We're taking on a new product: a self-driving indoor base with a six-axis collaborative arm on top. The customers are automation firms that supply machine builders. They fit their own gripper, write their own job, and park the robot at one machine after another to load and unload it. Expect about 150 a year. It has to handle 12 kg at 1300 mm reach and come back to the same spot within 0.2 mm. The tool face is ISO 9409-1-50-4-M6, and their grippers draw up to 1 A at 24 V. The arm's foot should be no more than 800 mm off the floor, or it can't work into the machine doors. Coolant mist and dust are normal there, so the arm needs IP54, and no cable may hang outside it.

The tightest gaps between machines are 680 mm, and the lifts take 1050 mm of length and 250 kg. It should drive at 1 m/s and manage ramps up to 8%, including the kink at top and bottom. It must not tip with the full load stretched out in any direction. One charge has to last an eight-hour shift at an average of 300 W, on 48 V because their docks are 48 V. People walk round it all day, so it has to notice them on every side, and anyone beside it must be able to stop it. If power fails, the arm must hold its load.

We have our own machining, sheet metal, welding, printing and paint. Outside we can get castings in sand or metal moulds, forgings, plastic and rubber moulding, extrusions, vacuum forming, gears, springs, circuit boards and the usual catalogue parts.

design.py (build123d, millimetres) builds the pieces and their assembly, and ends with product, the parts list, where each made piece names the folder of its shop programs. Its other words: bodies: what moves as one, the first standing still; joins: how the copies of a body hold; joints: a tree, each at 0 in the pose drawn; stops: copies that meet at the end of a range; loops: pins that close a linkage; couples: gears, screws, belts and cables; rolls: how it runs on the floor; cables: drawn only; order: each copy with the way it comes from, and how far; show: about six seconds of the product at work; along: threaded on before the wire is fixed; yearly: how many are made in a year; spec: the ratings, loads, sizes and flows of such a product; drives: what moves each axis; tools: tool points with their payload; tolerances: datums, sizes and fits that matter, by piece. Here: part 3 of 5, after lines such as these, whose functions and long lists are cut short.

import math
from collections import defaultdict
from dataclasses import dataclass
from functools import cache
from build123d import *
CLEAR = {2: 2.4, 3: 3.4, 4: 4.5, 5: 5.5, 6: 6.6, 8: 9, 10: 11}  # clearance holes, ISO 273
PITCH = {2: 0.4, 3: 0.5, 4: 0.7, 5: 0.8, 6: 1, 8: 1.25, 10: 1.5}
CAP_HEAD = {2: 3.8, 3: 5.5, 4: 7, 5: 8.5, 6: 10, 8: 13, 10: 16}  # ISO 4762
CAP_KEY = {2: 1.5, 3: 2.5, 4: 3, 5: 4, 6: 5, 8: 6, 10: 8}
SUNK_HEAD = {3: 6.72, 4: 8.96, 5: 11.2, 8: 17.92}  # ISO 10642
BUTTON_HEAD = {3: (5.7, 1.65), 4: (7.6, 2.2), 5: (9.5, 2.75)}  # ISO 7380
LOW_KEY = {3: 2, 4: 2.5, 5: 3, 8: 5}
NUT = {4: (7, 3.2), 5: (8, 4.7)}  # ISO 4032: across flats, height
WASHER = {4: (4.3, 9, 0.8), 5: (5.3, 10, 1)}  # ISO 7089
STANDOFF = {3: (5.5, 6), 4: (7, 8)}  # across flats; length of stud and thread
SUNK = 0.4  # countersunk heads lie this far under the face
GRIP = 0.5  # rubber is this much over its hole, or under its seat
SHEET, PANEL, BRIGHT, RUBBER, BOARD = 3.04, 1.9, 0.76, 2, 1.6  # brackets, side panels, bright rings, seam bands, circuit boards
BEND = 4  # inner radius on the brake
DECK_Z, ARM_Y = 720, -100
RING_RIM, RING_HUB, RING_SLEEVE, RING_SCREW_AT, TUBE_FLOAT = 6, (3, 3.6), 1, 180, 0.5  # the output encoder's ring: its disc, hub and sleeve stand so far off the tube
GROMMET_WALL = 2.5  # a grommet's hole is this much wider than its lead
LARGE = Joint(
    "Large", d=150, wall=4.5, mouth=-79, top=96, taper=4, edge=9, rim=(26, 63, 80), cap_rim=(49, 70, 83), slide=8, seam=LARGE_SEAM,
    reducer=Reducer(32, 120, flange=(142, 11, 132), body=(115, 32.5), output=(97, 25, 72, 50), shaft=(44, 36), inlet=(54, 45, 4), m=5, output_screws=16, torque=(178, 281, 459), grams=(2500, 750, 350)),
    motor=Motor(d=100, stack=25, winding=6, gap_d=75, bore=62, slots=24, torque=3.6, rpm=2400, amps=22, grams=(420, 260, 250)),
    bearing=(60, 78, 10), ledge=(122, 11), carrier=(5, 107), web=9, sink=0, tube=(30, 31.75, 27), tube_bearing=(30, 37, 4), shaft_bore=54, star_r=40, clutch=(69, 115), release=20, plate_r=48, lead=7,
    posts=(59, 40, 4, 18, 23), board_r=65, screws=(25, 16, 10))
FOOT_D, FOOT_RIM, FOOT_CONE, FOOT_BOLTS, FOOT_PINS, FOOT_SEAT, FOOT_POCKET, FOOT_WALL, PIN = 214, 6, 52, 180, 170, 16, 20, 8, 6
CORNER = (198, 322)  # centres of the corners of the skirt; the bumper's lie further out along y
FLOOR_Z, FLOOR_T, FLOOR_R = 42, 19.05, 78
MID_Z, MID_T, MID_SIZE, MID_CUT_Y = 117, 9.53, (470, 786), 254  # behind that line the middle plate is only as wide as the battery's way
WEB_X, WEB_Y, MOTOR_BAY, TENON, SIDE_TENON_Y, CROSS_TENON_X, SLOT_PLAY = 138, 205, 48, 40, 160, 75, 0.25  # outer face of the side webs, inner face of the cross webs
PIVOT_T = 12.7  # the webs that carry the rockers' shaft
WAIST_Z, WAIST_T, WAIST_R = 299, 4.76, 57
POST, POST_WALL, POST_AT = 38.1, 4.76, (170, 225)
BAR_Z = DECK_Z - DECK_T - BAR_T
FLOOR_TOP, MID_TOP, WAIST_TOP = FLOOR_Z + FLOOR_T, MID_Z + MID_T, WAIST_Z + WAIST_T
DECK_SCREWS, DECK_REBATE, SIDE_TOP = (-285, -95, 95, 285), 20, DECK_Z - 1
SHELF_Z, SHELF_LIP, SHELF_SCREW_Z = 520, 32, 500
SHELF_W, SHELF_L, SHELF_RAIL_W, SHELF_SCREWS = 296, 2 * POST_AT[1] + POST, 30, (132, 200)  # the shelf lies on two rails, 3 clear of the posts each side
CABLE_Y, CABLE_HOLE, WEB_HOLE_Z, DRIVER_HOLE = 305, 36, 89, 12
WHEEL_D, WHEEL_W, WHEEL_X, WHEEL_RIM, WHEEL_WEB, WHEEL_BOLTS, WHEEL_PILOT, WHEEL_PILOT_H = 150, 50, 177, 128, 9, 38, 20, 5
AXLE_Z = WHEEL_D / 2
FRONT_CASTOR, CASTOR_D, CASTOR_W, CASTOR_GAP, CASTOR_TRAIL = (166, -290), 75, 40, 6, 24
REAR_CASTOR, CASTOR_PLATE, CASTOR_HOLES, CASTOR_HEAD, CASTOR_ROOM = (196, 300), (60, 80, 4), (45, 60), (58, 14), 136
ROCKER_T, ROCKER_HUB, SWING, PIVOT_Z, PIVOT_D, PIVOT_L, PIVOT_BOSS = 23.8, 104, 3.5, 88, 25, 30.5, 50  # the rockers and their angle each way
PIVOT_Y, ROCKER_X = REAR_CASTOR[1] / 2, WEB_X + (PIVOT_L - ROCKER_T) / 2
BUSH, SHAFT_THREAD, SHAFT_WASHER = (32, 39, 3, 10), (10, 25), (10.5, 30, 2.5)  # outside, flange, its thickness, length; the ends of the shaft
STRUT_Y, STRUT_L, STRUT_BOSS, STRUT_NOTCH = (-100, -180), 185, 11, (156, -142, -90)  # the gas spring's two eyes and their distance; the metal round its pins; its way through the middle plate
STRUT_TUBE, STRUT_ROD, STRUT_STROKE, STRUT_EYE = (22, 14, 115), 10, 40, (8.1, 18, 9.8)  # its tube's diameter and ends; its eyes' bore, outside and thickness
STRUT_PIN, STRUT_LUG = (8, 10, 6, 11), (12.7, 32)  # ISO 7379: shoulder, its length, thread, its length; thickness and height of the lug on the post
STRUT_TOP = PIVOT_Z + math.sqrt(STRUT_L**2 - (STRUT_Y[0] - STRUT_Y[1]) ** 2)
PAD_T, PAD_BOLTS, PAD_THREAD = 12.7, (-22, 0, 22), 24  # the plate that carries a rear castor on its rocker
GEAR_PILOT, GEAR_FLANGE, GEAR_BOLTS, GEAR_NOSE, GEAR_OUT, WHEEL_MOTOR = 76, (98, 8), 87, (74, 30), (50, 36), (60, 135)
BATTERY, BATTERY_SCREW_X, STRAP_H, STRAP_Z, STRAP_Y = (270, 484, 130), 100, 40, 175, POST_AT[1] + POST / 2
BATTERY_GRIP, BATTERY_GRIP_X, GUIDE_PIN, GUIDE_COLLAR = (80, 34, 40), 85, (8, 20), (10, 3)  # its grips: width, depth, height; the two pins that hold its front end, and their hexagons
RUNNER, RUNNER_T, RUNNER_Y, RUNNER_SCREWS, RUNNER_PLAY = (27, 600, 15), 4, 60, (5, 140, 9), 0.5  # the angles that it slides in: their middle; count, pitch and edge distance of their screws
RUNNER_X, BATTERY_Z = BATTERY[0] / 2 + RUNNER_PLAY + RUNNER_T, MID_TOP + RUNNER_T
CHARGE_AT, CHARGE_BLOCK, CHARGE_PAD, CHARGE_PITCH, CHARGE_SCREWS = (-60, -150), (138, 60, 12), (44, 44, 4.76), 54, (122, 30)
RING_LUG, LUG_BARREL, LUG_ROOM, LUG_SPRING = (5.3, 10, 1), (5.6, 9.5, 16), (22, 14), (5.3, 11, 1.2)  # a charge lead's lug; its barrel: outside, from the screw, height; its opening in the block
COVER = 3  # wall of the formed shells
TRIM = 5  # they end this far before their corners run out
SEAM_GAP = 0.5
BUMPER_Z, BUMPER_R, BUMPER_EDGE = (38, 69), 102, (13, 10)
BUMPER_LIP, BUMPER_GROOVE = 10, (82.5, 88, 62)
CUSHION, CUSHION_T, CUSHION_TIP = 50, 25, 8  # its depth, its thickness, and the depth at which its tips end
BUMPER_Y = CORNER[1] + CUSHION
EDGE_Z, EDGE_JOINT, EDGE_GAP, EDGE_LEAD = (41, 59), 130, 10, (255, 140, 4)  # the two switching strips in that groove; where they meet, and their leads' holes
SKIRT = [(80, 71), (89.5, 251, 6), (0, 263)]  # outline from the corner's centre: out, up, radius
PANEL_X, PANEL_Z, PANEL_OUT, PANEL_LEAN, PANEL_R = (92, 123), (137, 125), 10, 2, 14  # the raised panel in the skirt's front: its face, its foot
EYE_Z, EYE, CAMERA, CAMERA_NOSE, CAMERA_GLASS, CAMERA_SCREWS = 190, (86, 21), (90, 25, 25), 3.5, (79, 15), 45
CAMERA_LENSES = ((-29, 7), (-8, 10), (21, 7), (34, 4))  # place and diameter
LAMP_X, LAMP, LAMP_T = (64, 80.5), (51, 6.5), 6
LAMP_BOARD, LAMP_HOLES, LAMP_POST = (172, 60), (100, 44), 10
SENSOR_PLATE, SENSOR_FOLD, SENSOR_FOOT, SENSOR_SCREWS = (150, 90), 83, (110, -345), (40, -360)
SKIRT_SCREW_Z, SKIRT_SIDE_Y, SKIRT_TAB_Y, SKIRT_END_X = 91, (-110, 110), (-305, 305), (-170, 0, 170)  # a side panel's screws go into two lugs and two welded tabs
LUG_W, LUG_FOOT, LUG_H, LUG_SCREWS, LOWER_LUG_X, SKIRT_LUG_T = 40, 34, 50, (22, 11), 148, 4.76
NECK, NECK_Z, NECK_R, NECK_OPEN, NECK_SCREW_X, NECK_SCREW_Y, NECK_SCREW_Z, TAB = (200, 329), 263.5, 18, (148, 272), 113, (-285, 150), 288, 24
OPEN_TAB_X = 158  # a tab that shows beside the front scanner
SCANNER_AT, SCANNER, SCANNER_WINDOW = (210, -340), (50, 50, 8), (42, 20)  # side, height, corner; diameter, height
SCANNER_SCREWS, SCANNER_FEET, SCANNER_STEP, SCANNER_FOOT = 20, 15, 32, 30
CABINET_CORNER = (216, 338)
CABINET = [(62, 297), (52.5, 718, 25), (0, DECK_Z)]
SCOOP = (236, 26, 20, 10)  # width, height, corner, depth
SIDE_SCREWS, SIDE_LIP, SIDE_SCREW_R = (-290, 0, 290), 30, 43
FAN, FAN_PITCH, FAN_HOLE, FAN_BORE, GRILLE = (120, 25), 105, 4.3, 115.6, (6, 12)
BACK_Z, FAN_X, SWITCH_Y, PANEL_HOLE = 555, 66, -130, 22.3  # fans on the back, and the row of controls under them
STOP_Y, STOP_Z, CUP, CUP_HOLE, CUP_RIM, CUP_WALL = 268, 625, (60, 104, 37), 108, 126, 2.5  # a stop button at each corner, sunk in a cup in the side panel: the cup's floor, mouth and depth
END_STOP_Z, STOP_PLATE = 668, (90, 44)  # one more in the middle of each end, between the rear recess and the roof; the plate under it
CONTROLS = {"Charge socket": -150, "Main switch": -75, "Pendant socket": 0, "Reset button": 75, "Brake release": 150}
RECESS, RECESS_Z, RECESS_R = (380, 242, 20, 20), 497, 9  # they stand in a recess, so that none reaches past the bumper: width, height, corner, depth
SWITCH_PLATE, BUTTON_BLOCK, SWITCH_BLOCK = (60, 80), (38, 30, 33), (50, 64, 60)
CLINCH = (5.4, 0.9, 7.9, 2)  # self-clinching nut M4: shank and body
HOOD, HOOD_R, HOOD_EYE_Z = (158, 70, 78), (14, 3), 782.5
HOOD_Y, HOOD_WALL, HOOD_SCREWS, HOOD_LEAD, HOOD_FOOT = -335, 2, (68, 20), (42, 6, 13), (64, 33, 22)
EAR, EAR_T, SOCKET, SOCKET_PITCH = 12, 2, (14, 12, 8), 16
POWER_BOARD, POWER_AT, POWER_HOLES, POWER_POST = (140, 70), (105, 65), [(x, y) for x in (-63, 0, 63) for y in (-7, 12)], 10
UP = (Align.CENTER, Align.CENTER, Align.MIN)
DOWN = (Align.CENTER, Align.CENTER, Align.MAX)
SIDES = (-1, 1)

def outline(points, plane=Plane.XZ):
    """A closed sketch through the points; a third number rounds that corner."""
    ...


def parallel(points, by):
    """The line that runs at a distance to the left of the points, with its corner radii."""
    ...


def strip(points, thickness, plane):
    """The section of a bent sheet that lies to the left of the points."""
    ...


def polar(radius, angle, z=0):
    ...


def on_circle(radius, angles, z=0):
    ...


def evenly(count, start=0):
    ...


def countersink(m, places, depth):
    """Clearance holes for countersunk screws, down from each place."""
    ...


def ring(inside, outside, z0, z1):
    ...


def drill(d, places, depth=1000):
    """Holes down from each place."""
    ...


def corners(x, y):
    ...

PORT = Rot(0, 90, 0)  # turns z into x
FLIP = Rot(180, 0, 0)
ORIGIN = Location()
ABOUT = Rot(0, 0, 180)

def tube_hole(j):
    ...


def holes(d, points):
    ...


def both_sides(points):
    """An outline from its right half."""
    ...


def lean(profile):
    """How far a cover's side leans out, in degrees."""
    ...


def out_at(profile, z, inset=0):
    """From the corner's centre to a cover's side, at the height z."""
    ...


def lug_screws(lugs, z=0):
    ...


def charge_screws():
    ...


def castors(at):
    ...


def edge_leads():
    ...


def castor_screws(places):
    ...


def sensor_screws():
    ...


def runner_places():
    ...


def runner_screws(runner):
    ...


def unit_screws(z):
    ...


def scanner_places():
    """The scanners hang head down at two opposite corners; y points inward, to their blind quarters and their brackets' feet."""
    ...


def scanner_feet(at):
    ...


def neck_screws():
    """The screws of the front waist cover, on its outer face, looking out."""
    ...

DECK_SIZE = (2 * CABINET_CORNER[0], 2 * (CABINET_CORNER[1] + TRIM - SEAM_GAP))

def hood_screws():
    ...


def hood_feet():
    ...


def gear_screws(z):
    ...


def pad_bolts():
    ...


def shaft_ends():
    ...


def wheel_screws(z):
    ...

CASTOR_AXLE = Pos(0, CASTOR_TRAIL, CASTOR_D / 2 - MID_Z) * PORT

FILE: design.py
def make_bumper_cushion():
    """Soft foam between the floor plate's end and the bumper, on whose lip it lies."""
    width = 2 * (CORNER[0] + FLOOR_R)
    with BuildPart() as part:
        with BuildSketch():
            RectangleRounded(width, 2 * (BUMPER_Y + FLOOR_R), FLOOR_R)
            RectangleRounded(width, 2 * (CORNER[1] + FLOOR_R), FLOOR_R, mode=Mode.SUBTRACT)
            with Locations((0, -CORNER[1] - math.sqrt(FLOOR_R**2 - (FLOOR_R - CUSHION_TIP) ** 2))):
                Rectangle(width, 2 * FLOOR_R + CUSHION, align=(Align.CENTER, Align.MAX), mode=Mode.INTERSECT)
        extrude(amount=CUSHION_T)
    return part.part


def make_safety_edge():
    """A switching strip as it lies in the front half of the groove: a touch folds the bumper's outer wall in, and squeezes it against the inner one."""
    (near, far, top), z0 = BUMPER_GROOVE, BUMPER_Z[0]
    low, high = [(0.5 * (z - z0) / (top - z0), z) for z in EDGE_Z]
    section = outline([(near + low[0], low[1]), (far - low[0], low[1]), (far - high[0], high[1]), (near + high[0], high[1])])
    with BuildPart() as part:
        extrude(Pos(0, -BUMPER_Y, 0) * section.rotate(Axis.Z, -90), CORNER[0], both=True)
        for side, start in ((1, -90), (-1, 180)):
            corner = Pos(side * CORNER[0], -BUMPER_Y, 0)
            revolve(corner * section.rotate(Axis.Z, start), Axis(corner.position, (0, 0, 1)), 90)
            extrude(corner * section.rotate(Axis.Z, 90 - side * 90), BUMPER_Y - side * EDGE_JOINT - EDGE_GAP / 2, dir=(0, 1, 0))
    return part.part


# ================================================================ formed shells; each is built at the front, about the line between its corners' centres
def cover_body(profile, corner, inset=0):
    """All that lies within a cover's profile, swept along the end and round both corners."""
    (_, z0), bend, (_, top) = parallel(profile, inset)
    z0 -= inset
    section = outline([(0, z0), (out_at(profile, z0, inset), z0), bend, (0, top)])
    with BuildPart() as body:
        extrude(section.rotate(Axis.Z, -90), corner[0], both=True)
        for side, start in ((1, -90), (-1, 180)):
            revolve(Pos(side * corner[0], 0, 0) * section.rotate(Axis.Z, start), Axis((side * corner[0], 0, 0), (0, 0, 1)), 90)
    return body.part


def shell(body):
    with BuildPart() as part:
        add(body(0))
        add(body(COVER), mode=Mode.SUBTRACT)
        split(bisect_by=Plane.XZ.offset(TRIM), keep=Keep.TOP)
    return part.part


def cover_face(profile, z, inset=0):
    """A place in the middle of a shell's front: y runs up its face, z looks out."""
    return Pos(0, -out_at(profile, z, inset), z) * Rot(90 + lean(profile), 0, 0)


def window(sketch, at):
    """The router cuts level, through the middle of the wall behind that place."""
    return Pos((at * Pos(0, 0, -COVER / 2)).position) * Rot(90, 0, 0) * sketch


def routed(body, windows):
    with BuildPart() as part:
        add(shell(body))
        for sketch in windows:
            extrude(sketch, 4 * COVER, both=True, mode=Mode.SUBTRACT)
    return part.part


def slot(size, angle):
    with BuildSketch() as sketch:
        SlotOverall(*size, rotation=angle)
    return sketch.sketch


SKIRT_FACE = cover_face(SKIRT, EYE_Z)
FACET = math.degrees(math.atan2(PANEL_OUT, PANEL_X[1] - PANEL_X[0]))


def eye_places():
    return [SKIRT_FACE * Pos(side * sum(PANEL_X) / 2, 0, PANEL_OUT / 2) * Rot(0, 0, side * PANEL_LEAN) * Rot(0, side * FACET, 0) for side in SIDES]


def lamp_places():
    return [(side, SKIRT_FACE * Pos(side * x, 0, PANEL_OUT) * Rot(0, 0, side * PANEL_LEAN)) for side in SIDES for x in LAMP_X]


def raised_panel(inset):
    """The sensor panel, whose facets turn the two cameras outward."""
    narrow, (_, (r, z, radius), (_, peak)) = math.tan(math.radians(PANEL_LEAN)), parallel(SKIRT, inset)
    roof = Plane((0, 0, peak), z_dir=(0, z - peak, r))

    def rim(height):
        share, top = height / PANEL_OUT, SKIRT[2][1] - EYE_Z + 10
        x = PANEL_X[1] + share * (PANEL_X[0] - PANEL_X[1]) - inset * 0.16
        y = PANEL_Z[1] + share * (PANEL_Z[0] - PANEL_Z[1]) - EYE_Z + inset * 0.5
        return SKIRT_FACE * outline(both_sides([(x - narrow * y, y, PANEL_R), (x - narrow * top, top)]), Plane.XY.offset(height - inset))

    with BuildPart() as panel:
        loft([rim(-PANEL_OUT), rim(PANEL_OUT)], ruled=True)
        split(bisect_by=roof, keep=Keep.BOTTOM)
        fillet(panel.faces().sort_by(Axis.Z)[-1].edges().sort_by(Axis.Y)[:3], radius)
    return panel.part


def skirt_front_body(inset):
    with BuildPart() as body:
        add(cover_body(SKIRT, CORNER, inset))
        add(raised_panel(inset))
    return body.part


def skirt_rear_body(inset):
    return cover_body(SKIRT, CORNER, inset)


def skirt_front_windows():
    eyes = [window(slot(EYE, 90 + side * PANEL_LEAN), at) for side, at in zip(SIDES, eye_places())]
    return eyes + [window(slot(LAMP, 90 + side * PANEL_LEAN), at) for side, at in lamp_places()]


def make_skirt_front():
    return routed(skirt_front_body, skirt_front_windows())


def skirt_rear_screws():
    lower = (COVER - PANEL) * math.tan(math.radians(lean(SKIRT)))  # the lugs stand further in than behind a side panel
    return [cover_face(SKIRT, SKIRT_SCREW_Z) * Pos(x, -lower, 0) for x in SKIRT_END_X]


def skirt_rear_windows():
    with BuildSketch() as hole:
        Circle(CLEAR[6] / 2)
    return [window(hole.sketch, at) for at in skirt_rear_screws()]


def make_skirt_rear():
    """Three screws free it. The battery is then unplugged, its rear strap is unscrewed, and it is drawn out by its grips."""
    return routed(skirt_rear_body, skirt_rear_windows())


def cabinet_front_body(inset):
    width, height, corner, depth = SCOOP

    def rim(level):
        grow = level + 0.4 * inset
        return cover_face(CABINET, CABINET[0][1]) * outline(both_sides([(width / 2 + grow, -height), (width / 2 + grow, height + grow, corner + grow)]), Plane.XY.offset(level - inset))

    with BuildPart() as scoop:
        loft([rim(2), rim(-depth)], ruled=True)
        fillet(scoop.faces().sort_by(Axis.Y)[-1].edges().sort_by(Axis.Z)[1:], 16 + inset)
    with BuildPart() as body:
        add(cover_body(CABINET, CABINET_CORNER, inset))
        add(scoop.part, mode=Mode.SUBTRACT)
    return body.part


def cabinet_rear_body(inset):
    width, height, corner, depth = RECESS

    def rim(level):
        grow = depth + level + 0.4 * inset
        with BuildSketch(Plane(cover_face(CABINET, RECESS_Z)).offset(level - inset)) as sketch:
            RectangleRounded(width + 2 * grow, height + 2 * grow, corner + grow)
        return sketch.sketch

    with BuildPart() as recess:
        loft([rim(2), rim(-depth)], ruled=True)
        fillet(recess.faces().sort_by(Axis.Y)[-1].edges(), RECESS_R - COVER + inset)
    with BuildPart() as body:
        add(cover_body(CABINET, CABINET_CORNER, inset))
        add(recess.part, mode=Mode.SUBTRACT)
        fillet(body.faces().filter_by(GeomType.PLANE).sort_by(Axis.Y)[0].inner_wires()[0].edges(), RECESS_R - inset)
    return body.part


END_STOP = cover_face(CABINET, END_STOP_Z)


def make_cabinet_front():
    with BuildSketch() as hole:
        Circle(PANEL_HOLE / 2)
    return routed(cabinet_front_body, [window(hole.sketch, END_STOP)])


BACK_FACE = cover_face(CABINET, BACK_Z) * Pos(0, 0, -RECESS[3])


def fan_places():
    return [BACK_FACE * Pos(side * FAN_X, 0, 0) for side in SIDES]


def control_place(name):
    return BACK_FACE * Pos(CONTROLS[name], SWITCH_Y, 0)


def cabinet_rear_windows():
    with BuildSketch() as grille:
        for row in range(-4, 5):
            with Locations((0, row * GRILLE[1])):
                SlotOverall(round(2 * math.sqrt((FAN_BORE / 2 - 2) ** 2 - (row * GRILLE[1]) ** 2)), GRILLE[0])
        with Locations(*corners(FAN_PITCH / 2, FAN_PITCH / 2)):
            Circle(CLEAR[5] / 2)
    with BuildSketch() as hole:
        Circle(PANEL_HOLE / 2)
    return [window(grille.sketch, at) for at in fan_places()] + [window(hole.sketch, at) for at in (END_STOP, *map(control_place, CONTROLS))]


def make_cabinet_rear():
    return routed(cabinet_rear_body, cabinet_rear_windows())


def make_switch_plate():
    """Bonded behind a switch, it spreads a blow of the hand over the shell."""
    with BuildPart() as part:
        with BuildSketch():
            RectangleRounded(*SWITCH_PLATE, 8)
            holes(PANEL_HOLE + 0.7, [(0, 0)])
        extrude(amount=PANEL)
    return part.part


def make_stop_plate():
    """Bonded to the shell's face under an end's stop button, it spreads the blow, and shows yellow round the head."""
    with BuildPart() as part:
        with BuildSketch():
            RectangleRounded(*STOP_PLATE, 8)
            holes(PANEL_HOLE + 0.7, [(0, 0)])
        extrude(amount=PANEL)
    return part.part


def make_light_bar():
    with BuildPart() as part:
        extrude(slot((LAMP[0] - 0.4, LAMP[1] - 0.2), 90), -LAMP_T)
    return part.part


# ================================================================ folded sheet
def folded(points, thickness, width, at=Location()):
    """A strip that is folded along the points in xz, and lies to their left."""
    extrude(at * strip(points, thickness, Plane.XZ), width / 2, both=True)


def side_face(profile, y, z):
    """A place on a side panel, looking out."""
    return Pos(out_at(profile, z), y, z) * Rot(0, 90 + lean(profile), 0)


def make_skirt_side():
    with BuildPart() as part:
        folded(SKIRT, PANEL, 2 * (CORNER[1] + TRIM - SEAM_GAP))
        drill(CLEAR[5], [side_face(SKIRT, y, SKIRT_SCREW_Z) for y in SKIRT_SIDE_Y + SKIRT_TAB_Y], PANEL)
    return part.part


def cup_places():
    return [side_face(CABINET, side * STOP_Y, STOP_Z) for side in SIDES]

def make_cabinet_side():
    under = WAIST_Z - PANEL
    with BuildPart() as part:
        folded([(CABINET[0][0] - SIDE_LIP, under), (out_at(CABINET, under), under, 2 * PANEL + 0.1), (out_at(CABINET, SIDE_TOP), SIDE_TOP, CABINET[1][2]), (-DECK_REBATE, SIDE_TOP)], PANEL, DECK_SIZE[1])
        drill(CLEAR[5], [Pos(x, y, z) for x, z in ((SIDE_SCREW_R, WAIST_Z), (-DECK_REBATE / 2, SIDE_TOP)) for y in SIDE_SCREWS], PANEL)
        drill(CUP_HOLE, cup_places(), PANEL)
    return part.part


def cup_line():
    """The cup's open side, from the axis to its rim; z = 0 is the panel's face."""
    floor, mouth, depth = CUP
    return [(0, -depth), (floor / 2, -depth, 4), (mouth / 2, CUP_WALL, 4), (CUP_RIM / 2, CUP_WALL)]


def make_stop_cup():
    """It is bonded by its rim, and keeps the button's head flush."""
    with BuildPart() as part:
        revolve(strip(cup_line()[::-1], CUP_WALL, Plane.XZ), Axis.Z)
        drill(PANEL_HOLE, [ORIGIN])
    return part.part


def make_waist_cover():
    with BuildPart() as part:
        extrude(strip([(-NECK[0], NECK_OPEN[1]), (-NECK[0], -NECK[1], NECK_R), (NECK_OPEN[0], -NECK[1])], PANEL, Plane.XY.offset(NECK_Z)), WAIST_Z - NECK_Z - SEAM_GAP, dir=(0, 0, 1))
        drill(CLEAR[6], neck_screws(), PANEL)
    return part.part


FOLD = BEND + SHEET  # outer radius


def lug(angle, hole, sheet=SHEET):
    """An angle whose foot lies on z = 0 and whose upright follows a cover's lean."""
    with BuildPart() as part:
        folded([(-LUG_FOOT, 0), (0, 0, max(BEND, round(1.4 * sheet)) + sheet), (LUG_H * math.tan(math.radians(angle)), LUG_H)], sheet, LUG_W)
        drill(hole, lug_screws([Location()], sheet))
    return part.part


def make_skirt_lug():
    with BuildPart() as part:
        add(lug(lean(SKIRT), 5, SKIRT_LUG_T))
        drill(5, [Pos(-out_at(SKIRT, FLOOR_TOP, PANEL), 0, -FLOOR_TOP) * side_face(SKIRT, 0, SKIRT_SCREW_Z)], PANEL + SKIRT_LUG_T)
    return part.part


def make_skirt_tab():
    """It stands on the floor plate, where a castor leaves no room for a lug's foot."""
    angle = math.radians(lean(SKIRT))
    with BuildPart() as part:
        with BuildSketch():
            with Locations((-TAB / 2, 0)):
                Rectangle(TAB / 2 + (SKIRT_SCREW_Z + PANEL * math.sin(angle) - FLOOR_TOP) / math.cos(angle), TAB, align=(Align.MIN, Align.CENTER))
            holes(5, [(0, 0)])
        extrude(amount=SKIRT_LUG_T)
    return part.part


def make_lower_lug():
    return lug(lean(CABINET), CLEAR[6])


def make_upper_lug():
    return lug(-lean(CABINET), CLEAR[6])


def camera_screws(camera):
    return [camera * Pos(0, side * CAMERA_SCREWS / 2, -CAMERA[2] - SHEET) * FLIP for side in SIDES]


def sensor_depth():
    """From the skirt's face back to the sensor bracket, whose wings lie behind the cameras."""
    angle = math.radians(FACET)
    return CAMERA[2] / math.cos(angle) - PANEL_OUT / 2 - (sum(PANEL_X) / 2 - SENSOR_FOLD) * math.cos(math.radians(PANEL_LEAN)) * math.tan(angle)


def lamp_posts():
    return [SKIRT_FACE * Pos(x, y, -sensor_depth()) for x, y in corners(LAMP_HOLES[0] / 2, LAMP_HOLES[1] / 2)]


def make_sensor_bracket():
    """In the frame of the skirt's front."""
    depth, wing = sensor_depth(), polar(34, -FACET)
    with BuildPart() as part:
        with BuildSketch(Plane(SKIRT_FACE * Pos(0, 0, -depth))):
            RectangleRounded(*SENSOR_PLATE, 5)
        extrude(amount=-SHEET)
        for side in SIDES:
            at = SKIRT_FACE * Pos(side * SENSOR_FOLD, 0, -depth) * Rot(0, 0, side * PANEL_LEAN + 90 - side * 90)
            folded([(wing.X, wing.Y), (0, 0, FOLD), (-20, 0)], SHEET, CAMERA_SCREWS + 20, at)
        folded([(-SENSOR_FOOT[1] - CORNER[1], MID_TOP), (out_at(SKIRT, MID_TOP, depth), MID_TOP, FOLD), (out_at(SKIRT, EYE_Z, depth), EYE_Z)], SHEET, SENSOR_FOOT[0], Rot(0, 0, -90))
        drill(CLEAR[6], [Pos(x, y + CORNER[1], MID_TOP + SHEET) for x, y in sensor_screws()])
        drill(CLEAR[3], [screw for eye in eye_places() for screw in camera_screws(eye)], SHEET)
        drill(3, lamp_posts(), SHEET)
    return part.part


def make_scanner_bracket():
    """In the scanner's frame."""
    top, foot = SCANNER[1] + SCANNER_WINDOW[1], WAIST_TOP - NECK_Z
    with BuildPart() as part:
        folded([(-SCANNER_FEET, top), (SCANNER_STEP, top, BEND), (SCANNER_STEP, foot, FOLD), (SCANNER_STEP + SCANNER_FOOT, foot)], SHEET, SCANNER[0], Rot(0, 0, 90))
        drill(CLEAR[3], [Pos(side * SCANNER_SCREWS, 0, top + SHEET) for side in SIDES])
        drill(CLEAR[4], scanner_feet(Location()))
    return part.part


def rail_screws():
    """Those that hold the right rail to its posts."""
    return [Pos(POST_AT[0] - POST / 2 - SHEET, y, SHELF_SCREW_Z) * Rot(0, -90, 0) for y in (-POST_AT[1], POST_AT[1])]


def make_shelf_rail():
    x, top = POST_AT[0] - POST / 2, SHELF_Z - SHEET
    with BuildPart() as part:
        folded([(x, SHELF_Z - SHELF_LIP), (x, top, FOLD), (x - SHELF_RAIL_W, top)], SHEET, SHELF_L)
        drill(CLEAR[6], rail_screws(), SHEET)
        drill(CLINCH[0], [Pos(SHELF_SCREWS[0], side * SHELF_SCREWS[1], top) for side in SIDES], SHEET)
    return part.part


def make_shelf():
    """Its wide screw holes take up the welded frame's scatter."""
    with BuildPart() as part:
        with BuildSketch(Plane.XY.offset(SHELF_Z)):
            RectangleRounded(SHELF_W, SHELF_L, 10)
            holes(CLEAR[5], corners(*SHELF_SCREWS))
            holes(CLINCH[0], unit_screws(SHELF_Z))
            holes(tube_hole(LARGE), [(0, ARM_Y)])
        extrude(amount=-SHEET)
    return part.part


def strap_screws():
    return [(side * x, 0) for side in SIDES for x in (BATTERY_SCREW_X, POST_AT[0])]


def make_battery_strap():
    with BuildPart() as part:
        with BuildSketch():
            RectangleRounded(2 * POST_AT[0] + POST, STRAP_H, 5)
            holes(CLEAR[6], strap_screws())
        extrude(amount=SHEET)
    return part.part


def make_battery_runner():
    """About its outer lower edge."""
    width, length, height = RUNNER
    with BuildPart() as part:
        extrude(outline([(0, 0), (width, 0), (width, RUNNER_T), (RUNNER_T, RUNNER_T), (RUNNER_T, height), (0, height)]), length / 2, both=True)
        countersink(4, runner_screws(ORIGIN), RUNNER_T)
    return part.part


# ================================================================ camera hood, about the middle of its foot
HOOD_EYE = Pos(0, -HOOD[1] / 2, HOOD_EYE_Z - DECK_Z) * Rot(90, 0, 0) * Rot(0, 0, -90)


def hood_body(inset):
    x, y, top, r = HOOD[0] / 2 - inset, HOOD[1] / 2 - inset, HOOD[2] - inset, HOOD_R[0] - inset
    with BuildPart() as body:
        with BuildSketch():
            RectangleRounded(2 * x, 2 * y, r)
        extrude(amount=top)
        extrude(outline(both_sides([(x + 0.1, 0), (x + 0.1, top, r)])), HOOD[1], both=True, mode=Mode.INTERSECT)
        fillet([edge for edge in body.edges() if min((edge @ t).Z for t in (0, 1)) > top - r - 1 and abs((edge @ 0.5).Y) > y - r + 1 and (edge @ 0.5).Z > top - r + 1], HOOD_R[1] - inset)
    return body.part


def make_camera_hood():
    with BuildPart() as part:
        add(hood_body(0))
        add(hood_body(HOOD_WALL), mode=Mode.SUBTRACT)
        with BuildSketch():  # screw bosses, tied to the side walls
            for side in SIDES:
                with Locations((side * (HOOD_SCREWS[0] + 2.5), HOOD_SCREWS[1] - 0.01)):
                    RectangleRounded(15, 10, 1)
        extrude(amount=16)
        drill(3.2, [at * FLIP for at in hood_screws()], 14)
        extrude(HOOD_EYE * slot(EYE, 90), -HOOD_WALL - 0.5, mode=Mode.SUBTRACT)
    return part.part


def make_hood_bracket():
    back = HOOD[1] / 2 - CAMERA[2]
    with BuildPart() as part:
        folded([(back - HOOD_FOOT[1], 0), (back, 0, FOLD), (back, HOOD_EYE_Z - DECK_Z + 9)], SHEET, HOOD_FOOT[0], Rot(0, 0, -90))
        drill(CLEAR[4], [at * Pos(0, 0, SHEET) for at in hood_feet()])
        drill(CLEAR[3], camera_screws(HOOD_EYE), SHEET)
    return part.part


# ================================================================ charging contacts and boards of the base
def pad_screws():
    return [(0, side * CHARGE_SCREWS[1] / 2) for side in SIDES]


def make_charge_block():
    with BuildPart() as part:
        with BuildSketch():
            RectangleRounded(*CHARGE_BLOCK[:2], 4)
            holes(CLEAR[5], [(side * CHARGE_SCREWS[0] / 2, 0) for side in SIDES])
            holes(CLEAR[4], corners(CHARGE_PITCH / 2, CHARGE_SCREWS[1] / 2))
            with Locations(*[(side * (CHARGE_PITCH - LUG_ROOM[0] + LUG_ROOM[1]) / 2, 0) for side in SIDES]):
                SlotOverall(*LUG_ROOM, mode=Mode.SUBTRACT)
        extrude(amount=CHARGE_BLOCK[2])
    return part.part


def make_charge_pad():
    """The middle screw clamps the lead's lug straight onto its back."""
    with BuildPart() as part:
        with BuildSketch():
            RectangleRounded(*CHARGE_PAD[:2], 4)
        extrude(amount=CHARGE_PAD[2])
        countersink(4, [Pos(x, y, CHARGE_PAD[2]) for x, y in pad_screws()], CHARGE_PAD[2])
        countersink(5, [Pos(0, 0, CHARGE_PAD[2])], CHARGE_PAD[2])
    return part.part


def make_ring_lug():
    (hole, outside, thickness), (barrel, reach, height) = RING_LUG, LUG_BARREL
    with BuildPart() as part:
        with BuildSketch():
            Circle(outside / 2)
            SlotCenterPoint((reach / 2, 0), (reach, 0), barrel)
            holes(hole, [(0, 0)])
        extrude(amount=thickness)
        with Locations((reach, 0, 0)):
            Cylinder(barrel / 2, height, align=UP)
    return part.part


def plain_board(size, screws):
    with BuildPart() as part:
        with BuildSketch():
            RectangleRounded(*size, 3)
            holes(3.3, screws)
        extrude(amount=BOARD)
    return part.part


def make_lamp_board():
    return plain_board(LAMP_BOARD, corners(LAMP_HOLES[0] / 2, LAMP_HOLES[1] / 2))


def make_power_board():
    return plain_board(POWER_BOARD, POWER_HOLES)


# ================================================================ bought for the base
def make_depth_camera():
    """It looks along z from z = 0; its long side lies along y."""
    with BuildPart() as part:
        extrude(slot((EYE[0] - 1, EYE[1] - 1), 90), -CAMERA_NOSE)
        extrude(Pos(0, 0, -CAMERA_NOSE) * slot(CAMERA[:2], 90), CAMERA_NOSE - CAMERA[2])
        extrude(slot(CAMERA_GLASS, 90), -2, mode=Mode.SUBTRACT)
        drill(3, camera_screws(Location()), SHEET + 4)
    return part.part


def make_depth_camera_glass():
    with BuildPart() as part:
        extrude(slot(CAMERA_GLASS, 90), -2)
        for y, d in CAMERA_LENSES:
            revolve(Pos(0, y, 0) * outline([(0, 0), (d / 2, 0), (d / 4, -1.2), (0, -0.6)]), Axis((0, y, 0), (0, 0, 1)), mode=Mode.SUBTRACT)
    return part.part


def make_scanner():
    side, height, corner = SCANNER
    with BuildPart() as part:
        with BuildSketch(Plane.XY.offset(SCANNER_WINDOW[1])):  # square behind, and round in front
            RectangleRounded(side, side, corner)
            split(bisect_by=Plane.XZ, keep=Keep.BOTTOM)
            Circle(side / 2)
        extrude(amount=height)
        with BuildSketch():  # its spine, in the blind quarter behind the window
            RectangleRounded(side, side, corner)
            Polygon((0, 0), (side, side), (-side, side), align=None, mode=Mode.INTERSECT)
            Circle(SCANNER_WINDOW[0] / 2, mode=Mode.SUBTRACT)
        extrude(amount=SCANNER_WINDOW[1])
        drill(3, [Pos(way * SCANNER_SCREWS, 0, SCANNER_WINDOW[1] + height) for way in SIDES], 6)
    return part.part


def make_scanner_window():
    with BuildPart() as part:
        Cylinder(SCANNER_WINDOW[0] / 2, SCANNER_WINDOW[1], align=UP)
        chamfer(part.edges().group_by(Axis.Z)[0], 1)
    return part.part


BATTERY_PLUG = (0, BATTERY[1] / 2 + 12, BATTERY[2] - 30)


def battery_holes(turn):
    """At the straps' height, in its front face, or turned about in its rear one."""
    return [turn * Pos(side * BATTERY_SCREW_X, -BATTERY[1] / 2, STRAP_Z - BATTERY_Z) * Rot(90, 0, 0) for side in SIDES]


def make_battery():
    with BuildPart() as part:
        Box(*BATTERY, align=UP)
        fillet(part.edges().filter_by(Axis.Y), 5)
        with Locations(BATTERY_PLUG):
            Box(70, 12, 24, align=(Align.CENTER, Align.MAX, Align.CENTER))
        for turn in (ORIGIN, ABOUT):  # two sunk grips at each end, with a bar across
            with Locations(*[turn * Pos(side * BATTERY_GRIP_X, -BATTERY[1] / 2, BATTERY_PLUG[2]) for side in SIDES]):
                Box(*BATTERY_GRIP, align=(Align.CENTER, Align.MIN, Align.CENTER), mode=Mode.SUBTRACT)
                Cylinder(5, BATTERY_GRIP[0], rotation=(0, 90, 0), align=(Align.CENTER, Align.MIN, Align.CENTER))
        drill(GUIDE_PIN[0] + 0.5, battery_holes(ORIGIN), GUIDE_PIN[1])
        drill(5, battery_holes(ABOUT), 10)
    return part.part


def make_guide_pin():
    """Its stud points down from z = 0."""
    (d, length), (across, collar) = GUIDE_PIN, GUIDE_COLLAR
    with BuildPart() as part:
        revolve(outline([(0, length), (d / 4, length), (d / 2, length - d), (d / 2, 0), *shank(5, 0, 12)]), Axis.Z)
        with BuildSketch():
            RegularPolygon(across / 2, 6, major_radius=False)
        extrude(amount=collar)
    return part.part


def electric_unit(unit):
    x, y, z = unit.size
    with BuildPart() as part:
        Box(x, y, z, align=UP)
        Box(x + 2 * EAR, y, EAR_T, align=UP)
        drill(CLEAR[4], [Pos(u, v, EAR_T) for u, v in unit.holes])
        for k in range(unit.fins):
            with Locations((x * ((k + 0.5) / unit.fins - 0.5), unit.socket(unit.sockets - 1)[1] + y / 2 + 1.5 * SOCKET[1], z)):
                Box(0.6 * x / unit.fins, y, 10, align=DOWN, mode=Mode.SUBTRACT)
        with Locations(*[unit.socket(k) for k in range(unit.sockets)]):
            Box(*SOCKET, align=DOWN)
    return part.part


def make_fan_frame():
    with BuildPart() as part:
        with BuildSketch():
            RectangleRounded(FAN[0], FAN[0], 6)
            Circle(FAN_BORE / 2, mode=Mode.SUBTRACT)
            holes(FAN_HOLE, corners(FAN_PITCH / 2, FAN_PITCH / 2))
        extrude(amount=-FAN[1])
        with BuildSketch():
            Circle(21)
            with PolarLocations(0, 2):
                Rectangle(FAN_BORE + 2, 4)
            Rectangle(4, FAN_BORE + 2)
        extrude(amount=-3.4)
        Cylinder(4, FAN[1] - 6, align=DOWN)
    return part.part


def make_fan_rotor():
    with BuildPart() as part:
        revolve(outline(ring(8.1, 42, 1 - FAN[1], -3.5)), Axis.Z)
        with Locations(*[Rot(0, 0, angle) * Pos(38, 0, -14) * Rot(35, 0, 0) for angle in evenly(7)]):
            Box(36, 24, 1.5)
    return part.part


def make_switch_body():
    """The barrel of a 22 mm panel switch; the panel's front is z = 0."""
    with BuildPart() as part:
        revolve(outline([(0, -13), (11, -13), (11, 0), (14.75, 0), (14.75, 11, 1.2), (9.1, 11), (9.1, 0), (0, 0)]), Axis.Z)
    return part.part


def switch_contacts(block, wall=COVER + PANEL):
    """The fixing nut, with the contact blocks behind it."""
    with BuildPart() as part:
        revolve(outline(ring(22, 29, -14, -wall)), Axis.Z)
        with Locations((0, 0, -14)):
            Box(*block, align=DOWN)
    return part.part


def make_stop_head():
    with BuildPart() as part:
        revolve(outline([(0, 5), (9, 5), (9, 20), (20, 20, 1.5), (20, 39, 9), (0, 39)]), Axis.Z)
    return part.part


def make_button_head():
    with BuildPart() as part:
        revolve(outline([(0, 5), (9, 5), (9, 11, 0.8), (0, 11)]), Axis.Z)
    return part.part


def socket_insert(poles, d, radius):
    with BuildPart() as part:
        revolve(outline([(0, 0), (9, 0), (9, 10, 0.8), (0, 10)]), Axis.Z)
        drill(d, on_circle(radius, evenly(poles, 90), 10), 8)
    return part.part


def make_switch_knob():
    with BuildPart() as part:
        revolve(outline([(0, 0.1), (9, 0.1), (9, 11.2), (18, 11.2), (18, 16), (0, 16)]), Axis.Z)
        extrude(Pos(0, 0, 16) * slot((44, 10), 90), 16)
    return part.part


def make_cable_bush():
    with BuildPart() as part:
        revolve(outline([(CABLE_HOLE / 2 - 2, 2, 1), (CABLE_HOLE / 2 + 2, 2), (CABLE_HOLE / 2 + 2, 0), ((CABLE_HOLE + GRIP) / 2, 0), ((CABLE_HOLE + GRIP) / 2, -11), (CABLE_HOLE / 2 - 2, -11, 1)]), Axis.Z)
    return part.part


# ================================================================ fasteners
def shank(m, top, length):
    lead = 0.6 * PITCH[m]
    return [(m / 2, top), (m / 2, lead - length), (m / 2 - lead, -length), (0, -length)]


def hex_socket(across, top, depth):
    with BuildSketch(Plane.XY.offset(top)) as socket:
        RegularPolygon(across / 2, 6, major_radius=False)
    extrude(socket.sketch, -depth, mode=Mode.SUBTRACT)


@cache
def screw(kind, m, length):
    """ISO 4762, ISO 7380 or ISO 10642."""
    if kind == "Cap":
        r = CAP_HEAD[m] / 2
        top, key, line = m, CAP_KEY[m], [(r - 0.1 * m, m), (r, 0.9 * m), (r, 0), *shank(m, 0, length)]
    elif kind == "Button":
        r, top = BUTTON_HEAD[m][0] / 2, BUTTON_HEAD[m][1]
        key, line = LOW_KEY[m], [(0.45 * r, top), (0.9 * r, 0.4 * top), (r, 0.15 * top), (r, 0), *shank(m, 0, length)]
    else:
        r = SUNK_HEAD[m] / 2
        top, key, line = 0, LOW_KEY[m], [(r, 0), *shank(m, m / 2 - r, length)]
    with BuildPart() as part:
        revolve(outline([(0, top), *line]), Axis.Z)
        hex_socket(key, top, 0.45 * m)
    return part.part


@cache
def tapping_screw(d, length):
    with BuildPart() as part:
        revolve(outline([(0, 0.7 * d), (0.95 * d, 0.7 * d, 0.4 * d), (0.95 * d, 0), (d / 2, 0), (d / 2, d / 2 - length), (d / 8, -length), (0, -length)]), Axis.Z)
        with Locations((0, 0, 0.7 * d), Pos(0, 0, 0.7 * d) * Rot(0, 0, 90)):
            Box(d, 0.2 * d, 0.4 * d, align=DOWN, mode=Mode.SUBTRACT)
    return part.part


@cache
def standoff(m, length):
    """Male below z = 0, female at the top."""
    across, stud = STANDOFF[m]
    with BuildPart() as part:
        with BuildSketch():
            RegularPolygon(across / 2, 6, major_radius=False)
        extrude(amount=length)
        revolve(outline([(0, 0), *shank(m, 0, stud)]), Axis.Z)
        drill(m, [Pos(0, 0, length)], min(stud + 1, length - 1))
    return part.part


def make_set_screw():
    """ISO 4026 M2 x 3; z = 0 is its top."""
    with BuildPart() as part:
        revolve(outline([(0, 0), *shank(2, 0, RING_HUB[0])]), Axis.Z)
        hex_socket(0.9, 0, 1.2)
    return part.part


def make_dowel():
    with BuildPart() as part:
        Cylinder(PIN / 2, 20, align=UP)
        chamfer(part.edges().filter_by(GeomType.CIRCLE), 0.6)
    return part.part


def make_clinch_nut():
    shank, depth, body, height = CLINCH
    with BuildPart() as part:
        revolve(outline([(2, -depth), (shank / 2, -depth), (shank / 2, 0), (body / 2, 0), (body / 2, height), (2, height)]), Axis.Z)
    return part.part


def washer(bore, outside, thickness):
    with BuildPart() as part:
        revolve(outline(ring(bore, outside, 0, thickness)), Axis.Z)
    return part.part


def nut(m):
    across, height = NUT[m]
    with BuildPart() as part:
        with BuildSketch():
            RegularPolygon(across / 2, 6, major_radius=False)
            Circle(m / 2, mode=Mode.SUBTRACT)
        extrude(amount=height)
    return part.part


# ================================================================ where every copy stands, and the order of assembly
PIECES, TOLERANCES, PLACES, BODIES = {}, {}, defaultdict(list), defaultdict(list, base=[])
JOINS, JOINTS, LOOPS, COUPLES, DRIVES, STOPS, CABLES = [], [], [], [], [], [], []
WHITE, GREY, PALE, BLACK = "#dfe1e6 paint", "#5d5b54 paint", "#9b9ea6 paint", "black paint"
ALU, ALU_SHEET, CAST, STEEL = "aluminium 6061-T6", "aluminium 5052-H32", "aluminium A356", "mild steel S235"


def made(name, material, finish, **more):
    PIECES[name] = {"folder": name.lower().replace(" ", "_"), "material": material, "finish": finish, **more}
    return name


def bought(name, what, material, finish, grams, threads=(), **more):
    PIECES[name] = {"bought": what, "material": material, "finish": finish, "grams": grams, **({"threads": list(threads)} if threads else {}), **more}
    return name


def standard(name, size, finish="blackened steel"):
    PIECES[name] = {"bought": size, "finish": finish}
    return name


def xyz(vector):
    return [round(value, 5) for value in vector]


def up(at):
    return at.z_axis.direction


def thread(m, at, depth, male=False, pitch=None):
    """A thread that runs down from a place."""
    return {"male": male, "d": m, "pitch": pitch or PITCH[m], "from": xyz(at.position), "to": xyz(at.position - up(at) * depth)}


def stand(name, body, *places):
    """Stands copies of a piece on a body, and gives their names."""
    copies = [f"{name}-{len(PLACES[name]) + k + 1}" for k in range(len(places))]
    PLACES[name] += places
    BODIES[body] += copies
    return copies


class Steps:
    """An order of assembly. Its places are given in one frame, and its copies go onto one body."""

    def __init__(self, name, body="base", frame=ORIGIN):
        self.name, self.body, self.frame, self.steps = name, body, frame, []

    def group(self, name, body=None, frame=None):
        return Steps(f"{self.name} {name}", body or self.body, frame or self.frame)

    def way(self, way):
        return xyz((Location((0, 0, 0), tuple(self.frame.orientation)) * Pos(Vector(way))).position.normalized())

    def step(self, copies, way=(0, 0, 1), travel=100, **how):
        self.steps.append({"put": copies, **(how or ({"from": self.way(way), "travel": travel} if self.steps else {}))})

    def put(self, name, *places, way=(0, 0, 1), travel=100, body=None, on=None, by="glue", **how):
        copies = stand(name, body or self.body, *[self.frame * at for at in places or [ORIGIN]])
        self.step(copies, way, travel, **how)
        JOINS.extend([copy, other, by] for copy in copies for other in on or [])
        return copies

    def unit(self, *parts, way=(0, 0, 1), travel=100):
        """The parts of one bought unit, each as name, body and place."""
        copies = [stand(name, body or self.body, self.frame * at)[0] for name, body, at in parts]
        self.step(copies, way, travel)
        return copies

    def add(self, group, way=(0, 0, 1), travel=200, **how):
        self.steps.append({"group": group.name, "steps": group.steps})
        self.steps.append({"put": [f"@{group.name}"], **(how or ({"from": self.way(way), "travel": travel} if len(self.steps) > 1 else {}))})

    def drive_in(self, name, places, travel, body=None, way_out=None):
        """Fasteners that go in along their own axes; way_out gives the moves that bring one to there through the open frame."""
        rows, copies = defaultdict(list), []
        for at in places:
            rows[tuple(xyz(up(at))), way_out(*at.position) if way_out else ()].append(at)
        for (way, moves), row in rows.items():
            how = {"path": [xyz(Vector(way) * travel), *map(list, moves)]} if moves else {}
            copies += self.put(name, *row, way=way, travel=travel, body=body, **how)
        return copies

    def screws(self, kind, m, length, places, body=None, reach=4, way_out=None):
        """All have a nylon patch against shaking loose, which doesn't craze plastics."""
        iso, finish = {"Cap": (4762, "blackened steel"), "Button": (7380, "stainless steel"), "Countersunk": (10642, "blackened steel")}[kind]
        return self.drive_in(standard(f"{kind} screw M{m}x{length} with lock patch", f"ISO{iso} M{m}x{length}", finish), places, length + reach, body, way_out)

    def nuts(self, m, places):
        return self.drive_in(standard(f"Nut M{m}", f"ISO4032 M{m}", "zinc steel"), places, 15)

    def washers(self, m, places):
        return self.drive_in(standard(f"Washer M{m}", f"ISO7089 M{m}"), places, 10)

    def grommet(self, size, lead, at, plate):
        self.put(bought(f"{size} grommet", f"push-in rubber grommet for a {lead + GROMMET_WALL} mm hole", "rubber", "black rubber", lead / 20), at, travel=10, on=plate, by="press")

    def lead_grip(self, j, at, plate):
        self.put(bought(f"{j.name} lead grip", f"slit rubber cable grip with four holes, for a {tube_hole(j):.1f} mm hole", "rubber", "black rubber", round(j.tube[0] / 8)), at, travel=10, on=plate, by="press")

    def tapping(self, d, length, places):
        return self.drive_in(standard(f"Tapping screw {d}x{length}", f"TAPPING {d}x{length}", "zinc steel"), places, length + 4)

    def standoffs(self, m, length, places):
        """Their studs go in with thread lock, so that they stay when a screw comes out."""
        stud = STANDOFF[m][1]
        threads = [thread(m, ORIGIN, stud, male=True), thread(m, Pos(0, 0, length), min(stud + 1, length - 1))]
        return self.drive_in(bought(f"Standoff M{m}x{length}", f"hexagon standoff M{m} x {length}, male-female", "brass", "nickel", round(0.05 * m * length + 0.4, 1), threads), places, stud + 4)


def joint(name, kind, on, moves, at, way=1, **more):
    JOINTS.append({"name": name, "type": kind, "on": on, "moves": moves, "at": xyz(at.position), "axis": xyz(up(at) * way), **more})


def lifted(places, z):
    return [at * Pos(0, 0, z) for at in places]


def level(points, z):
    return [Pos(x, y, z) for x, y in points]


DOWNWARD, FRONT, REAR = (0, 0, -1), (0, -1, 0), (0, 1, 0)
order = Steps("robot")

# ---------------------------------------------------------------- the frame, MIG-welded in a jig and then powder coated
floor = order.put(made("Floor plate", STEEL, BLACK), Pos(0, 0, FLOOR_Z))
webs = []
for name, turn, web in (("Pivot web", 90, PIVOT_T), ("Front web", -90, MID_T)):
    for x in (WEB_X - web, -WEB_X):
        webs += order.put(made(name, STEEL, BLACK), Pos(x + web * (turn < 0), 0, FLOOR_TOP) * Rot(0, 0, turn) * Rot(90, 0, 0), on=floor, by="weld")
cross_web = order.put(made("Cross web", STEEL, BLACK), Pos(0, -WEB_Y, FLOOR_TOP) * Rot(90, 0, 0), on=floor, by="weld")
webs += cross_web + order.put(made("Rear web", STEEL, BLACK), ABOUT * Pos(0, -WEB_Y, FLOOR_TOP) * Rot(90, 0, 0), on=floor, by="weld")
middle = order.put(made("Middle plate", STEEL, BLACK), Pos(0, 0, MID_Z), on=webs, by="weld")
posts = order.put(made("Lower post", STEEL, BLACK), *level(corners(*POST_AT), MID_TOP), on=middle, by="weld")
for side, under in zip(SIDES, posts[::2]):
    order.put(made("Strut lug", STEEL, BLACK), Pos(side * (ROCKER_X + ROCKER_T - STRUT_LUG[0] / 2) - STRUT_LUG[0] / 2, STRUT_Y[1], STRUT_TOP) * Location(Plane.YZ), way=REAR, travel=30, on=[under], by="weld")
waist = order.put(made("Waist plate", STEEL, BLACK), Pos(0, 0, WAIST_Z), on=posts, by="weld")
posts = order.put(made("Upper post", STEEL, BLACK), *level(corners(*POST_AT), WAIST_TOP), on=waist, by="weld")
for turn in (ORIGIN, ABOUT):
    order.put(made("Waist tab", STEEL, BLACK), *[turn * at for at in lifted(neck_screws(), -PANEL - WAIST_T)], way=DOWNWARD, travel=30, on=waist, by="weld")
order.put("Waist tab", Pos(OPEN_TAB_X, PANEL + WAIST_T - NECK[1], NECK_SCREW_Z) * Rot(90, 0, 0), way=DOWNWARD, travel=30, on=waist, by="weld")
order.put(made("Skirt tab", STEEL, BLACK), *[turn * Pos(CORNER[0], 0, 0) * side_face(SKIRT, y, SKIRT_SCREW_Z) * Pos(0, 0, -PANEL - SKIRT_LUG_T) for turn in (ORIGIN, ABOUT) for y in SKIRT_TAB_Y], travel=30, on=floor, by="weld")
for side, under in zip(SIDES, (posts[:2], posts[2:])):
    order.put(made("Top bar", STEEL, BLACK), Pos(side * POST_AT[0], 0, BAR_Z), on=under, by="weld")

BUSH_PIECE = bought("Cable bush", "push-in rubber cable bush for a 36 mm hole", "rubber", "black rubber", 3.5)
order.put(BUSH_PIECE, Pos(0, -CABLE_Y, MID_TOP), travel=15, on=middle, by="press")
order.put(BUSH_PIECE, *[Pos(0, side * CABLE_Y, WAIST_TOP) for side in SIDES], travel=15, on=waist, by="press")
order.put(BUSH_PIECE, Pos(0, -WEB_Y - MID_T, WEB_HOLE_Z) * Rot(90, 0, 0), way=FRONT, travel=15, on=cross_web, by="press")
for at in level(edge_leads(), FLOOR_TOP):
    order.grommet("Floor", EDGE_LEAD[2], at, floor)


# ---------------------------------------------------------------- castors and rockers, from below
def castor(steps, x, y, screw):
    what, k, at = "twin-wheel swivel castor 75 mm, polyurethane, 150 kg, with a sprung lock of wheel and swivel that 24 V 6 W lifts", len(PLACES["Castor plate"]) + 1, Pos(x, y, MID_Z)
    steps.unit((bought("Castor plate", what, "steel", BLACK, 400), None, at), (bought("Castor fork", what, "steel", BLACK, 450), f"castor {k}", at),
               (bought("Castor wheels", what, "polyurethane", "#2b2b2d plastic", 260), f"castor wheel {k}", at * CASTOR_AXLE), way=DOWNWARD, travel=150)
    steps.screws("Cap", 8, screw, [hole * FLIP for hole in level(castor_screws([(x, y)]), MID_Z - CASTOR_PLATE[2])], way_out=lambda u, v, _: ((math.copysign(10, u - x), math.copysign(12, v - y), 0), (0, 0, -MID_Z)))
    joint(f"castor swivel {k}", "hinge", steps.body, f"castor {k}", at)
    joint(f"castor roll {k}", "hinge", f"castor {k}", f"castor wheel {k}", at * CASTOR_AXLE)


for x, y in castors(FRONT_CASTOR):
    castor(order, x, y, 12)

GEAR_MOTOR = "servo gear motor 48 V 400 W, 3000 rpm, planetary gearbox 20 to 1, with encoder and 1.5 N m brake"
WHEEL = "drive wheel 150 x 50, polyurethane tread on an aluminium hub"
PIVOT, TYRES = Pos(0, PIVOT_Y, PIVOT_Z), {}

for side, hand, (x, y) in zip(SIDES, ("left", "right"), castors(REAR_CASTOR)):
    rocking, wheel, out, middle_x = f"{hand} rocker", f"{hand} wheel", Rot(0, side * 90, 0), side * (ROCKER_X + ROCKER_T / 2)
    seat, pad = Pos(side * (ROCKER_X + ROCKER_T), 0, AXLE_Z) * out, Pos(x, y, MID_Z) * Rot(0, 0, 90 - side * 90)
    drive = Steps(f"{hand} drive", rocking)
    arm = drive.put(made("Rocker", ALU, "black anodised aluminium"), Pos(middle_x - ROCKER_T / 2, 0, AXLE_Z) * Location(Plane.YZ))
    for way in SIDES:
        drive.put(bought("Pivot bush", "flanged plain bush 25 x 32 x 13, sintered bronze", "bronze", "bronze", 36), Pos(middle_x + way * ROCKER_T / 2, 0, 0) * PIVOT * Rot(0, way * 90, 0), way=(way, 0, 0), travel=20, on=arm, by="press")  # sold to r7 for the H7 bore, and drawn at its nominal size
    motor = drive.unit((bought("Wheel gear motor", GEAR_MOTOR, "aluminium", BLACK, 3100), None, seat),
                       (bought("Wheel gear output", GEAR_MOTOR, "steel", "bright steel", 210, [thread(6, at, 12) for at in wheel_screws(GEAR_OUT[1])]), wheel, seat), way=up(seat), travel=170)
    drive.screws("Cap", 5, 25, [seat * at for at in gear_screws(GEAR_FLANGE[1])])
    TYRES[wheel] = drive.unit((bought("Wheel hub", WHEEL, "aluminium", BLACK, 520), wheel, seat), (bought("Wheel tyre", WHEEL, "polyurethane", "#232325 rubber", 290), wheel, seat), way=up(seat), travel=45)[1]
    drive.screws("Cap", 6, 18, [seat * at for at in wheel_screws(GEAR_OUT[1] + WHEEL_WEB)], wheel)
    tail = drive.group("castor")
    tail.put(made("Castor pad", STEEL, "zinc steel"), pad)
    castor(tail, x, y, 16)
    drive.add(tail, (side, 0, 0), 100)
    drive.screws("Cap", 8, 30, [pad * at for at in level(pad_bolts(), PAD_T)])
    order.add(drive, DOWNWARD, 170)
    joint(f"{hand} suspension", "hinge", "base", rocking, Pos(middle_x, 0, 0) * PIVOT * out, -side, range=[-SWING, SWING])
    joint(wheel, "hinge", rocking, wheel, seat, side)
    STOPS += [{"joint": f"{hand} suspension", "at": way * SWING, "between": arm + middle} for way in SIDES]
    DRIVES.append({"joint": wheel, "by": motor, "rated": 23, "peak": 68, "speed": 900, "brake": True})
order.put(bought("Pivot shaft", "ground steel shaft 25 f7 x 337, both ends tapped M10", "steel", "bright steel", 1270, [thread(SHAFT_THREAD[0], at, SHAFT_THREAD[1]) for at in shaft_ends()]), PIVOT * PORT, way=(1, 0, 0), travel=460)
order.drive_in(bought("Shaft washer", "large washer M10, ISO 7093", "steel", "zinc steel", 12), [PIVOT * PORT * at for at in shaft_ends()], 10)
order.screws("Cap", 10, 20, [PIVOT * PORT * at for at in lifted(shaft_ends(), SHAFT_WASHER[2])])

STRUT = "lockable gas spring 10/22, stroke 40, 200 N, that holds 2 kN both ways until a solenoid of 24 V 5 W frees it"
STRUT_LEAN, STRUTS = math.degrees(math.asin((STRUT_Y[0] - STRUT_Y[1]) / STRUT_L)), {}
for side, hand in zip(SIDES, ("left", "right")):
    tube, rod, out = f"{hand} strut tube", f"{hand} strut rod", Rot(0, side * 90, 0)
    at = STRUTS[rod] = Pos(side * (ROCKER_X + ROCKER_T + STRUT_PIN[1] / 2), STRUT_Y[0], PIVOT_Z) * Rot(STRUT_LEAN, 0, 0)
    lower_eye, upper_eye = (at * Pos(0, 0, z) * out for z in (0, STRUT_L))
    pair = order.unit((bought("Gas spring tube", STRUT, "steel", BLACK, 125), tube, at), (bought("Gas spring rod", STRUT, "steel", "zinc steel", 170), rod, at), way=(side, 0, 0), travel=120)
    for eye, body in ((lower_eye, f"{hand} rocker"), (upper_eye, "base")):
        pin = bought("Shoulder screw", "shoulder screw 8 x 10, M6, ISO 7379, 12.9, with lock patch", "alloy steel", "blackened steel", 11, [thread(STRUT_PIN[2], ORIGIN, STRUT_PIN[3], male=True)])
        order.drive_in(pin, lifted([eye], -STRUT_PIN[1] / 2), 25, body)
    joint(tube, "hinge", f"{hand} rocker", tube, lower_eye)
    joint(rod, "slide", tube, rod, at * Pos(0, 0, STRUT_TUBE[2]), range=[way * STRUT_STROKE / 2 for way in SIDES], holds_by=pair)
    LOOPS.append({"between": [rod, "base"], "at": xyz(upper_eye.position), "axis": xyz(up(upper_eye))})

charger = Steps("charging contacts", frame=Pos(*CHARGE_AT, FLOOR_Z) * FLIP)
pads = [Pos(side * CHARGE_PITCH / 2, 0, CHARGE_BLOCK[2]) * Rot(0, 0, 90 + side * 90) for side in SIDES]
bolts, backs = [pad * Pos(x, y, 0) for pad in pads for x, y in pad_screws()], [pad * FLIP for pad in pads]
charger.put(made("Charge block", "acetal (POM)", "black plastic"))
charger.put(made("Charge pad", "copper", "nickel"), *pads)
charger.screws("Countersunk", 4, 25, lifted(bolts, CHARGE_PAD[2] - SUNK))
charger.washers(4, [at * FLIP for at in lifted(bolts, -CHARGE_BLOCK[2])])
charger.nuts(4, [at * FLIP for at in lifted(bolts, -CHARGE_BLOCK[2] - WASHER[4][2])])
charger.screws("Countersunk", 5, 16, lifted(pads, CHARGE_PAD[2] - SUNK))
charger.drive_in(bought("Ring lug", "angled ring lug 6 mm2, M5, tinned", "copper", "nickel", 3), backs, 20)
charger.drive_in(bought("Spring washer M5", "conical spring washer M5, DIN 6796", "spring steel", "zinc steel", 0.7), lifted(backs, RING_LUG[2]), 20)  # drawn flat, as it is when tight
charger.nuts(5, lifted(backs, RING_LUG[2] + LUG_SPRING[2]))
order.add(charger, DOWNWARD, 30)
order.screws("Button", 5, 25, [at * FLIP for at in level(charge_screws(), FLOOR_Z - CHARGE_BLOCK[2])])

# ---------------------------------------------------------------- battery, sensors and electrics
BATTERY_AT = Pos(0, STRAP_Y - BATTERY[1] / 2, BATTERY_Z)
for at in runner_places():
    order.put(made("Battery runner", "acetal (POM)", "black plastic"), at, way=REAR, travel=660)
    order.screws("Countersunk", 4, 12, lifted(runner_screws(at), -SUNK))
front_strap, rear_strap = (turn * Pos(0, -STRAP_Y, STRAP_Z) * Rot(90, 0, 0) for turn in (ORIGIN, ABOUT))
strap, pins = Steps("front strap", frame=front_strap), [(side * BATTERY_SCREW_X, 0) for side in SIDES]
strap.put(made("Battery strap", STEEL, "zinc steel"))
strap.drive_in(bought("Guide pin", "tapered guide pin 8 x 20 with a stud M5 x 12", "stainless steel", "stainless steel", 10, [thread(5, ORIGIN, 12, male=True)]), [at * FLIP for at in level(pins, 0)], 16)
strap.washers(5, level(pins, SHEET))
strap.nuts(5, level(pins, SHEET + WASHER[5][2]))
order.add(strap, FRONT, 170)
order.screws("Button", 5, 10, [front_strap * hole for hole in level(strap_screws(), SHEET) if abs(hole.position.X) > BATTERY_SCREW_X])
order.put(bought("Battery", "lithium iron phosphate battery 51.2 V 60 Ah, with management board and thermistors", "steel", "#30333a paint", 32000, [thread(5, at, 10) for at in battery_holes(ABOUT)]), BATTERY_AT, way=REAR, travel=660)
order.put("Battery strap", rear_strap, way=REAR, travel=170)
order.screws("Button", 5, 10, [rear_strap * hole for hole in level(strap_screws(), SHEET)])


def depth_camera(steps, at):
    what = "stereo depth camera 90 x 25 x 25, USB 3, 5 V 3 W"
    threads = [thread(3, hole, 4) for hole in lifted(camera_screws(ORIGIN), -SHEET)]
    steps.unit((bought("Depth camera", what, "aluminium", "aluminium", 66, threads), None, at), (bought("Depth camera glass", what, "glass", "#0c0c0e plastic", 6), None, at), way=up(at), travel=30)
    steps.screws("Button", 3, 6, camera_screws(at))


SKIRT_AT, CABINET_AT = Pos(0, -CORNER[1], 0), Pos(0, -CABINET_CORNER[1], 0)
LAMP_BOARD_AT = SKIRT_FACE * Pos(0, 0, LAMP_POST - sensor_depth())
sensors = Steps("front sensors", frame=SKIRT_AT)
sensors.put(made("Sensor bracket", ALU_SHEET, "aluminium"))
sensors.standoffs(3, LAMP_POST, lamp_posts())
sensors.put(made("Lamp board", "FR4", "white plastic"), LAMP_BOARD_AT, way=up(SKIRT_FACE), travel=30)
sensors.screws("Button", 3, 6, lifted(lamp_posts(), LAMP_POST + BOARD))
for at in eye_places():
    depth_camera(sensors, at)
order.add(sensors, FRONT, 80)
order.screws("Button", 5, 10, level(sensor_screws(), MID_TOP + SHEET))

SCANNER_NAME = "laser scanner 270 degrees, 50 x 50 x 70, with field outputs and scan data by Ethernet, 24 V 4 W"
for k, at in enumerate(scanner_places(), 1):
    scanner = Steps(f"scanner {k}", frame=at)
    tops = [Pos(side * SCANNER_SCREWS, 0, SCANNER[1] + SCANNER_WINDOW[1]) for side in SIDES]
    scanner.unit((bought("Laser scanner", SCANNER_NAME, "aluminium", "#4a4840 paint", 130, [thread(3, top, 6) for top in tops]), None, ORIGIN), (bought("Laser scanner window", SCANNER_NAME, "pc", "#08080a plastic", 30), None, ORIGIN))
    scanner.put(made("Scanner bracket", ALU_SHEET, "aluminium"))
    scanner.screws("Button", 3, 8, lifted(tops, SHEET))
    order.add(scanner, travel=50)
    order.screws("Button", 4, 8, scanner_feet(at))


def past_the_posts(x, y, _):
    return ((0, math.copysign(300, y), 0),) if abs(abs(y) - POST_AT[1]) < POST else ((math.copysign(350, x), 0, 0),)


def through_the_side(x, y, _):
    return (0, -math.copysign(60, y), 0), (math.copysign(200, x), 0, 0)
